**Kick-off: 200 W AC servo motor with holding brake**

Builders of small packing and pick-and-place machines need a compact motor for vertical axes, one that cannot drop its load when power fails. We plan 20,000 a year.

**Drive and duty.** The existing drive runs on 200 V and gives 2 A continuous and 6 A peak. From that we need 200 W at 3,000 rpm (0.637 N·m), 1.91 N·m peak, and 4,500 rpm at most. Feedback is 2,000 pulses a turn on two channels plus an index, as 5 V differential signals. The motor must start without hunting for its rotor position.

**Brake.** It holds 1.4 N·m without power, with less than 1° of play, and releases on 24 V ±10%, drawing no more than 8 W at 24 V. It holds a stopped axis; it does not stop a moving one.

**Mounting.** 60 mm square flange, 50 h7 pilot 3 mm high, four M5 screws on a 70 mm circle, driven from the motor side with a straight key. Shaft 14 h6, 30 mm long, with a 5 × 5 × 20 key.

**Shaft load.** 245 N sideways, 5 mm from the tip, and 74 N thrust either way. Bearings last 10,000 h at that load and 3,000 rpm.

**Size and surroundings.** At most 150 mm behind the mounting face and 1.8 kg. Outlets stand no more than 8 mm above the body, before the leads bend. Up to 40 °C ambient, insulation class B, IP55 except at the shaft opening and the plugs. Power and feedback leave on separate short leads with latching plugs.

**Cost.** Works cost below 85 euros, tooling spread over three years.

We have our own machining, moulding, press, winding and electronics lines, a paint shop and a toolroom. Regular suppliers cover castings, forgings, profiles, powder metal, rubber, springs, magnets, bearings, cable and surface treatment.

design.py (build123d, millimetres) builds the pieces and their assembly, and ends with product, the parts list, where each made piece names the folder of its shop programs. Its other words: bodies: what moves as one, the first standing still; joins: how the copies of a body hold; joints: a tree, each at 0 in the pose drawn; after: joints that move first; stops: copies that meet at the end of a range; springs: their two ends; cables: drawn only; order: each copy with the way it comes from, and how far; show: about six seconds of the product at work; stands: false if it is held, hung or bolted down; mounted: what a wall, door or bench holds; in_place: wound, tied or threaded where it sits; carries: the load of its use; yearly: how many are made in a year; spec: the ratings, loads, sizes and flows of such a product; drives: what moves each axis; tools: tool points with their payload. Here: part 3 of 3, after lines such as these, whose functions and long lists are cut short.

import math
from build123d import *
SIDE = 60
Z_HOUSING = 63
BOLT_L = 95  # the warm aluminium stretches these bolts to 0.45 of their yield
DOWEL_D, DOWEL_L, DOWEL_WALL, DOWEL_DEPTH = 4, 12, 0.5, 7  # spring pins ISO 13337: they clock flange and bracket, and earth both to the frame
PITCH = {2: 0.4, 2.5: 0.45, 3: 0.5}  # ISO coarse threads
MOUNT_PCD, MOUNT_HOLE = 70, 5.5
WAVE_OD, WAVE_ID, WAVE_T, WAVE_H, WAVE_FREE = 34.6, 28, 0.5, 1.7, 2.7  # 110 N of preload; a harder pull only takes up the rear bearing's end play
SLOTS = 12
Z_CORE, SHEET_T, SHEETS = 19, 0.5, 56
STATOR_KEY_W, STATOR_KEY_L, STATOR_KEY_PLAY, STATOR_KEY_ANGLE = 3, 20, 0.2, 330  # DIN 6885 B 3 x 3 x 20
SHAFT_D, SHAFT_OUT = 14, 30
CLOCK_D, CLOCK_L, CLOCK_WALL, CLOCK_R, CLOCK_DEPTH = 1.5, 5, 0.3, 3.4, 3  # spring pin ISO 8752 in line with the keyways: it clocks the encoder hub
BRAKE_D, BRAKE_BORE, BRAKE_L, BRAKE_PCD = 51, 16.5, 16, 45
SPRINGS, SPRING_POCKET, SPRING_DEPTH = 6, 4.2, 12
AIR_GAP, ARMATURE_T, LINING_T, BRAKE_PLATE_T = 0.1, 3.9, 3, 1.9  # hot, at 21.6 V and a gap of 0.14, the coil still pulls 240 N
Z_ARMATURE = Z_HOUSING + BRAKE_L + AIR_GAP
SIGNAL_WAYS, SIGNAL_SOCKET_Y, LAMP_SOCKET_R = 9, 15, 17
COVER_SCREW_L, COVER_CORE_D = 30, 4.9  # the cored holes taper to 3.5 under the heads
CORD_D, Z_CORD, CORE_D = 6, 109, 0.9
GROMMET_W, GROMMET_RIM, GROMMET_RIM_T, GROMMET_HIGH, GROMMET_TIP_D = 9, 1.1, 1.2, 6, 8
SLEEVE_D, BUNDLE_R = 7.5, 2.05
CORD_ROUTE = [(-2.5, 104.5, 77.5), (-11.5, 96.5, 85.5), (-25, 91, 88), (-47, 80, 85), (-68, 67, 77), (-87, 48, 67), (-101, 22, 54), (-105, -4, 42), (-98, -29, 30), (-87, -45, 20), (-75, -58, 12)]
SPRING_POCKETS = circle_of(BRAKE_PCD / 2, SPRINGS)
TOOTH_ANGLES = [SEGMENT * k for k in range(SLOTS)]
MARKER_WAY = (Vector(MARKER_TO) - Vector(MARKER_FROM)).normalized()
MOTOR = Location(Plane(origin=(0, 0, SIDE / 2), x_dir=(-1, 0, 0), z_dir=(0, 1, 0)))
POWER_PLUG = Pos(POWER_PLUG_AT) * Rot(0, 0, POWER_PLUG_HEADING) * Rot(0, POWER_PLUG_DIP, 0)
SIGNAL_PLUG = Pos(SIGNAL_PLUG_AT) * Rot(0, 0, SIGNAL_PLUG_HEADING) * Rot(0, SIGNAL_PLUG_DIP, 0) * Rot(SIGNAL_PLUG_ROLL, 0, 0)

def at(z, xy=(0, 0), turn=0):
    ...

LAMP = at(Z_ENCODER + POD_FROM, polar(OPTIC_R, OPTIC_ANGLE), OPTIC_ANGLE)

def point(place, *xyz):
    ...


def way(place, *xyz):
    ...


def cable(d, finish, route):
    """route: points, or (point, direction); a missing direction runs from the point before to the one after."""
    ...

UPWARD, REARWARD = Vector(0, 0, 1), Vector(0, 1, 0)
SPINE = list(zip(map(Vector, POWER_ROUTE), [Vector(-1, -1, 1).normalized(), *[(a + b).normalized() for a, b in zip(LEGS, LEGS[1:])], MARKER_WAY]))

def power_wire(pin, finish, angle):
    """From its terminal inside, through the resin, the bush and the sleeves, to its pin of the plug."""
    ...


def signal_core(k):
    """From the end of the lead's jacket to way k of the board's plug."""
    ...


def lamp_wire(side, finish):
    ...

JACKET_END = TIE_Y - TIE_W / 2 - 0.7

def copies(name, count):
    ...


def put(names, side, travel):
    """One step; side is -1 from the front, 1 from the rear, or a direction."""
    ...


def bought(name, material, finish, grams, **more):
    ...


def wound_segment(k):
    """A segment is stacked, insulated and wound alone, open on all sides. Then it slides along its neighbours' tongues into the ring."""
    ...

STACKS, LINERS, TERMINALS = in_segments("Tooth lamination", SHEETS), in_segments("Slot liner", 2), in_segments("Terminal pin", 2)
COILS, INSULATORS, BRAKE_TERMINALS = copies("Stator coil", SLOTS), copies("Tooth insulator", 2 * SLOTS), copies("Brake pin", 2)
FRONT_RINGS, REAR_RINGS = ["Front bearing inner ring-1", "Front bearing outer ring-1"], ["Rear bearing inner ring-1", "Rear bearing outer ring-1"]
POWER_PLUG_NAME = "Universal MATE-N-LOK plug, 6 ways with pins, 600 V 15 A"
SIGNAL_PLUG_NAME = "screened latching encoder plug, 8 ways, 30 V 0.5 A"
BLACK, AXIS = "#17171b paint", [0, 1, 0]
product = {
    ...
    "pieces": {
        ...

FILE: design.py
        "Wave washer": bought(f"wave spring washer for bearing 6202, {WAVE_OD} x {WAVE_ID} x {WAVE_T}, {WAVE_FREE} free, 110 N at {WAVE_H}", "spring steel", "bright steel", 1.3, flexible=True),
        "Output key": bought("square-ended parallel key DIN6885 B 5 x 5 x 20, steel C45", "steel C45", "bright steel", 3.9),
        "Hub key": bought("parallel key DIN6885 A 4 x 4 x 8, steel C45", "steel C45", "bright steel", 0.9),
        "Hub shim": bought("shim ring 10 x 14 x 0.2, steel", "steel", "bright steel", 0.1),
        "Code disc": bought("glass code disc 33 x 10 x 1, 2000 lines, index and pole tracks", "glass", "clear", 1.9),
        "Fixed slit": bought("glass slit mask 6 x 6 x 0.5", "glass", "clear", 0.05),
        "Encoder LED": bought("infrared LED TO-18 with collimating lens, 1.5 V 20 mA, 125 C", "steel and glass", "brass", 0.3),
        "Photodiode array": bought("photodiode array for encoders, 6 channels and a light monitor, 5 V, 125 C", "ceramic", "dark grey plastic", 0.3),
        "Line driver": bought("quad RS-422 line driver, TSSOP-16, 5 V, 125 C", "epoxy resin", "black plastic", 0.06),
        "Signal socket": bought("JST GH socket SM09B-GHS-TB, 9 ways, 1 A", "PA6", "white plastic", 0.3),
        "Signal board plug": bought("JST GH plug GHR-09V-S, 9 ways, 1 A", "PBT", "orange plastic", 0.2),
        "LED socket": bought("JST GH socket SM02B-GHS-TB, 2 ways, 1 A", "PA6", "white plastic", 0.1),
        "LED plug": bought("JST GH plug GHR-02V-S, 2 ways, 1 A", "PBT", "white plastic", 0.1),
        "Earth tag": bought("bare crimp ring terminal M3, 0.5 mm2", "copper, tinned", "tinned", 0.3),
        "Earth lock washer": bought("serrated safety washer S3, 5.5 x 3.2 x 0.45", "spring steel", "zinc steel", 0.05),
        "Cable tie": bought("cable tie 2.5 x 100, heat-stabilised nylon, 80 N", "pa66", "black plastic", 0.3, flexible=True),
        "Rating label": bought("self-adhesive polyester label 34 x 20", "PET", "white plastic", 0.1),
        "Marker sleeve": bought("heat-shrink sleeving 9.5", "polyolefin", "#2a2a2e plastic", 0.6),
        "Power plug": bought(POWER_PLUG_NAME, "PA6", "#f1efe6 plastic", 5),
        "Power plug pin": bought(POWER_PLUG_NAME, "brass, tinned", "tinned", 0.4),
        "Encoder plug hood": bought(SIGNAL_PLUG_NAME, "PBT", "#a3a9ae plastic", 8),
        "Encoder plug shell": bought(SIGNAL_PLUG_NAME, "steel", "nickel", 1),
        "Encoder plug insert": bought(SIGNAL_PLUG_NAME, "PBT", "black plastic", 1),
        "Shaft wrap": bought("clear shipping film 0.2 mm", "LDPE", "clear", 0.3, flexible=True),
        "Wrap band": bought("rubber band 2 x 1", "rubber", "#d9b21c rubber", 0.1),
        "Dowel": bought(f"slotted spring pin ISO 13337 {DOWEL_D} x {DOWEL_L}, light duty", "spring steel", "zinc steel", 0.5, flexible=True),
        "Clock pin": bought(f"slotted spring pin ISO 8752 {CLOCK_D} x {CLOCK_L}", "spring steel", "blackened steel", 0.04, flexible=True),
        "Through bolt": bought(f"motor tie bolt M3 x {BOLT_L}, socket head, class 12.9", "steel", "blackened steel", 5.7,
                               threads=[{"male": True, "d": 3, "pitch": PITCH[3], "from": [0, 0, 18 - BOLT_L], "to": [0, 0, -BOLT_L]}]),
        "Plate screw": {"bought": "ISO10642 M2x6", "finish": "blackened steel"},
        "Cover screw": {"bought": f"ISO7045 M3x{COVER_SCREW_L}", "finish": "blackened steel"},
        "Cap screw": {"bought": "ISO7045 M2.5x6", "finish": "blackened steel"},
        "Brake screw": {"bought": "ISO4762 M2.5x8"},
        "Spacer screw": {"bought": "ISO7045 M2.5x14"},
        "Earth screw": {"bought": "ISO7045 M3x5"},
        "Hub screw": {"bought": "ISO4762 M3x10"},
        "Holder screw": {"bought": "ISO7045 M2x6"},
        "Board screw": {"bought": "TAPPING 2.2x6.5"},
    },
    "bodies": {
        "frame": ["Front flange-1"],
        # The friction disc also floats along its splines, by half the air gap
        "rotor": ["Shaft-1", "Output key-1", "Hub key-1", *copies("Magnet ring", 2), "Magnet wrap-1", FRONT_RINGS[0], REAR_RINGS[0], "Brake hub-1", "Friction disc-1",
                  "Clock pin-1", "Hub shim-1", "Encoder hub-1", "Hub screw-1", "Code disc-1", "Shaft wrap-1", *copies("Wrap band", 2)],
        "armature": ["Armature-1"],
    },
    "joins": [
        # Every screw in metal but the earth's is set with locking compound, which also seals the cap screws' holes; sealant closes the three turned joint faces
        # The laminations are bonded by their own varnish. The frame is shrunk over the segments, and the resin then bonds all that is in it.
        *[[a, b, "glue"] for stack in STACKS for a, b in zip(stack, stack[1:])],
        [STACKS[TOOTH_ANGLES.index(STATOR_KEY_ANGLE)][SHEETS // 2], "Stator key-1", "glue"],
        *[[INSULATORS[k + end * SLOTS], stack[-end], "glue"] for k, stack in enumerate(STACKS) for end in (0, 1)],
        *[[a, b, "glue"] for a, b in zip(INSULATORS, 2 * COILS)],
        *[[a, coil_name, "glue"] for pair, coil_name in zip(LINERS, COILS) for a in pair],
        *[[a, b, how] for k, pair in enumerate(TERMINALS) for a in pair for b, how in ((INSULATORS[SLOTS + k], "glue"), (COILS[k], "solder"), ("Connection ring-1", "solder"))],
        *[[a, "Stator potting-1", "glue"] for a in ("Stator frame-1", "Connection ring-1", "Brake socket-1", *COILS)],
        *[[a, b, how] for a in BRAKE_TERMINALS for b, how in (("Brake bobbin-1", "glue"), ("Brake coil-1", "solder"))],
        ["Dowel-1", "Front flange-1", "press"], ["Dowel-1", "Stator frame-1", "press"], ["Dowel-2", "Stator frame-1", "press"], ["Dowel-2", "Middle bracket-1", "press"],
        ["Clock pin-1", "Shaft-1", "press"],
        *[[a, b, "glue"] for a in copies("Magnet ring", 2) for b in ("Shaft-1", "Magnet wrap-1")],
        [FRONT_RINGS[0], "Shaft-1", "press"], [REAR_RINGS[0], "Shaft-1", "press"], [REAR_RINGS[1], "Brake housing-1", "glue"],
        # The output key sits as tight (P9) in its open keyway as the hub key does in its closed one
        ["Hub key-1", "Shaft-1", "press"], ["Brake hub-1", "Shaft-1", "glue"],
        ["Brake bobbin-1", "Brake magnet-1", "glue"], ["Brake coil-1", "Brake bobbin-1", "glue"],
        ["Code disc-1", "Encoder hub-1", "glue"], ["Fixed slit-1", "Encoder holder-1", "glue"], ["Encoder LED-1", "Encoder holder-1", "glue"],
        *[[a, "Encoder board-1", "solder"] for a in ("Photodiode array-1", "Line driver-1", "Signal socket-1", "LED socket-1")],
        # Both plugs have a latch besides their grip
        ["Signal board plug-1", "Signal socket-1", "press"], ["LED plug-1", "LED socket-1", "press"],
        ["Rating label-1", "Stator frame-1", "glue"],
        *[[a, b, "tie"] for a in copies("Wrap band", 2) for b in ("Shaft wrap-1", "Shaft-1")],
    ],
    "joints": [
        {"name": "shaft", "type": "hinge", "on": "frame", "moves": "rotor", "at": [0, 0, SIDE / 2], "axis": AXIS, "after": {"brake release": AIR_GAP}},
        # The brake coil pulls the armature through its air gap, and the springs push it back.
        {"name": "brake release", "type": "slide", "on": "frame", "moves": "armature", "at": [0, Z_ARMATURE, SIDE / 2], "axis": [0, -1, 0], "range": [0, AIR_GAP]},
    ],
    "stops": [{"joint": "brake release", "at": 0, "between": ["Armature-1", "Friction disc-1"]}, {"joint": "brake release", "at": AIR_GAP, "between": ["Armature-1", "Brake magnet-1"]}],
    "springs": [{"copy": name, "from": ["frame", point(MOTOR, *xy, Z_HOUSING + BRAKE_L - SPRING_DEPTH)], "to": ["armature", point(MOTOR, *xy, Z_ARMATURE)]}
                for name, xy in zip(copies("Brake spring", SPRINGS), SPRING_POCKETS)],
    # All twelve coils act on both magnet rings
    "drives": [{"joint": "shaft", "by": [COILS[0], "Magnet ring-1"], "rated": 0.637, "peak": 1.91, "speed": 4500 * 6, "brake": True}],
    "tools": [{"on": "Shaft-1", "at": [0, -SHAFT_OUT + 5, SIDE / 2], "payload_kg": 25}],
    # Rails. The drive and the 24 V supply stand in the machine's cabinet, so each lead ends at its plug.
    #   200 V three-phase from the drive, 2.0 A rated, 6.0 A peak: power plug pins 1, 2, 3, red, white and blue 0.5 mm2 for 150 C, to the connection ring and the twelve coils.
    #   Protective earth: pin 4, green-yellow 0.5 mm2, crimped in the tag on the stator frame.
    #   24 V DC, 0.29 A, from a supply of its own, through a relay with a suppressor: pins 5 and 6, red and black 0.2 mm2, to the socket that takes the brake coil's pins.
    #   5 V DC, 0.18 A, from the drive's encoder input: screened lead to the encoder board, which feeds the LED with 20 mA. Its line driver is to return A, B and Z as RS-422 pairs, and the pole signals at power-up, but the circuit that feeds it has still to be designed.
    #   The drive's breaker and current limit protect the winding.
    #   The machine's stop button cuts the 200 V and the 24 V, and the springs then close the brake.
    "cables": [
        power_wire(1, "#c0202c plastic", 180), power_wire(2, "white plastic", 240), power_wire(3, "#1c56c0 plastic", 300),
        power_wire(4, "#5aa84a plastic", 0), power_wire(5, "#9a1c28 plastic", 60), power_wire(6, "black plastic", 120),
        cable(SLEEVE_D, "#1c1c20 plastic", SPINE),  # a hollow PVC sleeve over the six wires
        cable(CORD_D, "#222226 rubber", [*[(point(MOTOR, 0, y, Z_CORD), UPWARD) for y in (JACKET_END, SIDE / 2 + GROMMET_HIGH)], *map(Vector, CORD_ROUTE),
                                         *[(point(SIGNAL_PLUG, x, 0, 0), way(SIGNAL_PLUG, 1, 0, 0)) for x in (0, 8)]]),
        *[signal_core(k) for k in range(SIGNAL_WAYS)],
        lamp_wire(-1, "red plastic"), lamp_wire(1, "black plastic"),
    ],
    "order": [
        put("Front flange-1", -1, 10), put("Dowel-1", 1, 10),
        {"group": "frame and stator", "steps": [
            put("Stator frame-1", -1, 10),
            {"group": "stator", "steps": [
                *[step for k in range(SLOTS) for step in wound_segment(k)],
                put("Stator key-1", way(at(0, turn=STATOR_KEY_ANGLE), 1, 0, 0), 5), put("Connection ring-1", 1, 5)]},
            put("@stator", 1, 50),
            # The power lead comes with its bush, tag, socket and crimped pins on it. It is laid into the open frame, and its phases are soldered to the ring.
            put("Power bush-1", 1, 10), put("Earth lock washer-1", 1, 10), put("Earth tag-1", 1, 10), put("Earth screw-1", 1, 10),
            put("Brake socket-1", 1, 10), {"put": ["Stator potting-1"], "in_place": "poured"}]},
        put("@frame and stator", 1, 15),
        {"group": "rotor", "steps": [
            put("Shaft-1", -1, 10), put("Magnet ring-1", 1, 95), put("Magnet ring-2", 1, 80), {"put": ["Magnet wrap-1"], "in_place": "wound"},
            put(FRONT_RINGS, -1, 50), put("Hub key-1", UPWARD, 10), put("Clock pin-1", 1, 10)]},
        put("@rotor", -1, 120), put("Wave washer-1", -1, 40), put("Front plate-1", -1, 40), put(copies("Plate screw", 3), -1, 10),
        {"group": "brake", "steps": [
            put("Brake magnet-1", -1, 10),
            {"group": "brake winding", "steps": [put("Brake bobbin-1", 1, 10), put(BRAKE_TERMINALS, -1, 10), {"put": ["Brake coil-1"], "in_place": "wound"}]}, put("@brake winding", 1, 25),
            {"group": "bracket", "steps": [put("Middle bracket-1", -1, 10), put("Dowel-2", 1, 15)]}, put("@bracket", -1, 15), put(copies("Brake screw", 3), -1, 15)]},
        put("@brake", 1, 60),
        # The disc goes onto the hub while it is still free. The screws then draw the springs down, and the hub is pushed home through the plate.
        put(copies("Brake spring", SPRINGS), 1, 15), put(copies("Brake spacer", 3), 1, 10), put("Armature-1", 1, 35), put("Brake hub-1", 1, 30), put("Friction disc-1", 1, 30),
        put("Brake plate-1", 1, 30), put(copies("Spacer screw", 3), 1, 20),
        put(REAR_RINGS, 1, 20), put("Brake housing-1", 1, 50), put(copies("Through bolt", 4), 1, 105),
        # The cap's window slips over the wires before the plug's housing goes on.
        put("Outlet cap-1", UPWARD, 10), put(copies("Cap screw", 2), UPWARD, 10),
        {"group": "optics", "steps": [put("Encoder holder-1", 1, 10), put("Encoder LED-1", -1, 15), put("Fixed slit-1", 1, 10)]},
        put("@optics", 1, 10), put("Hub shim-1", 1, 20),
        # A jig centres the disc and turns its pole tracks to the hub's pin hole while the glue sets.
        {"group": "disc", "steps": [put("Encoder hub-1", 1, 10), put("Code disc-1", 1, 5)]}, put("@disc", 1, 20), put("Hub screw-1", 1, 20),
        {"group": "board", "steps": [put("Encoder board-1", 1, 5), put("Photodiode array-1", -1, 5), put(["Line driver-1", "Signal socket-1", "LED socket-1"], 1, 5)]},
        put("@board", 1, 10), put(copies("Board screw", 3), 1, 10), put("LED plug-1", way(LAMP, 1, 0, 0), 10), put("Cover gasket-1", 1, 30),
        # The lead comes with its bush, tie and plug on it.
        put("Signal board plug-1", UPWARD, 10), put("Cable tie-1", UPWARD, 15), put("Encoder bush-1", UPWARD, 15),
        # With the shaft driven, the holder is centred on the live A and B, turned until the pole signal meets the back EMF, and screwed down through the board's notches.
        put(copies("Holder screw", 2), 1, 25), put("Encoder cover-1", 1, 30), put(copies("Cover screw", 4), 1, 45),
        put("Marker sleeve-1", MARKER_WAY, 10),
        put(["Power plug-1", *copies("Power plug pin", 6)], way(POWER_PLUG, 1, 0, 0), 20),
        put(["Encoder plug hood-1", "Encoder plug shell-1", "Encoder plug insert-1"], way(SIGNAL_PLUG, 1, 0, 0), 20),
        put("Rating label-1", UPWARD, 5), put("Output key-1", UPWARD, 10), {"put": ["Shaft wrap-1"], "in_place": "wound"}, *[put(name, -1, 15) for name in copies("Wrap band", 2)],
    ],
    "show": [
        {"move": {"brake release": AIR_GAP}, "seconds": 0.5},
        {"move": {"shaft": 90}, "seconds": 0.8}, {"move": {"shaft": 180}, "seconds": 0.8}, {"move": {"shaft": 1080}, "seconds": 2}, {"move": {"shaft": 0}, "seconds": 2},
        {"move": {"brake release": 0}, "seconds": 0.5},
    ],
    "carries": [{"on": ["Shaft-1"], "newtons": 245}, *[{"on": ["Shaft-1"], "newtons": 74, "way": [0, side, 0]} for side in (-1, 1)]],
    "stands": False, "mounted": ["Front flange-1"],
    # IP55 leaves out the shaft opening and the two plugs
    "spec": {"grams": 1600, "volts": 200, "watts": 200, "ip": 55, "mates": [["Front flange-1", f"PCD {MOUNT_PCD}"]], "loads": [{"joint": "shaft", "newton_metres": 1.91}]},
}
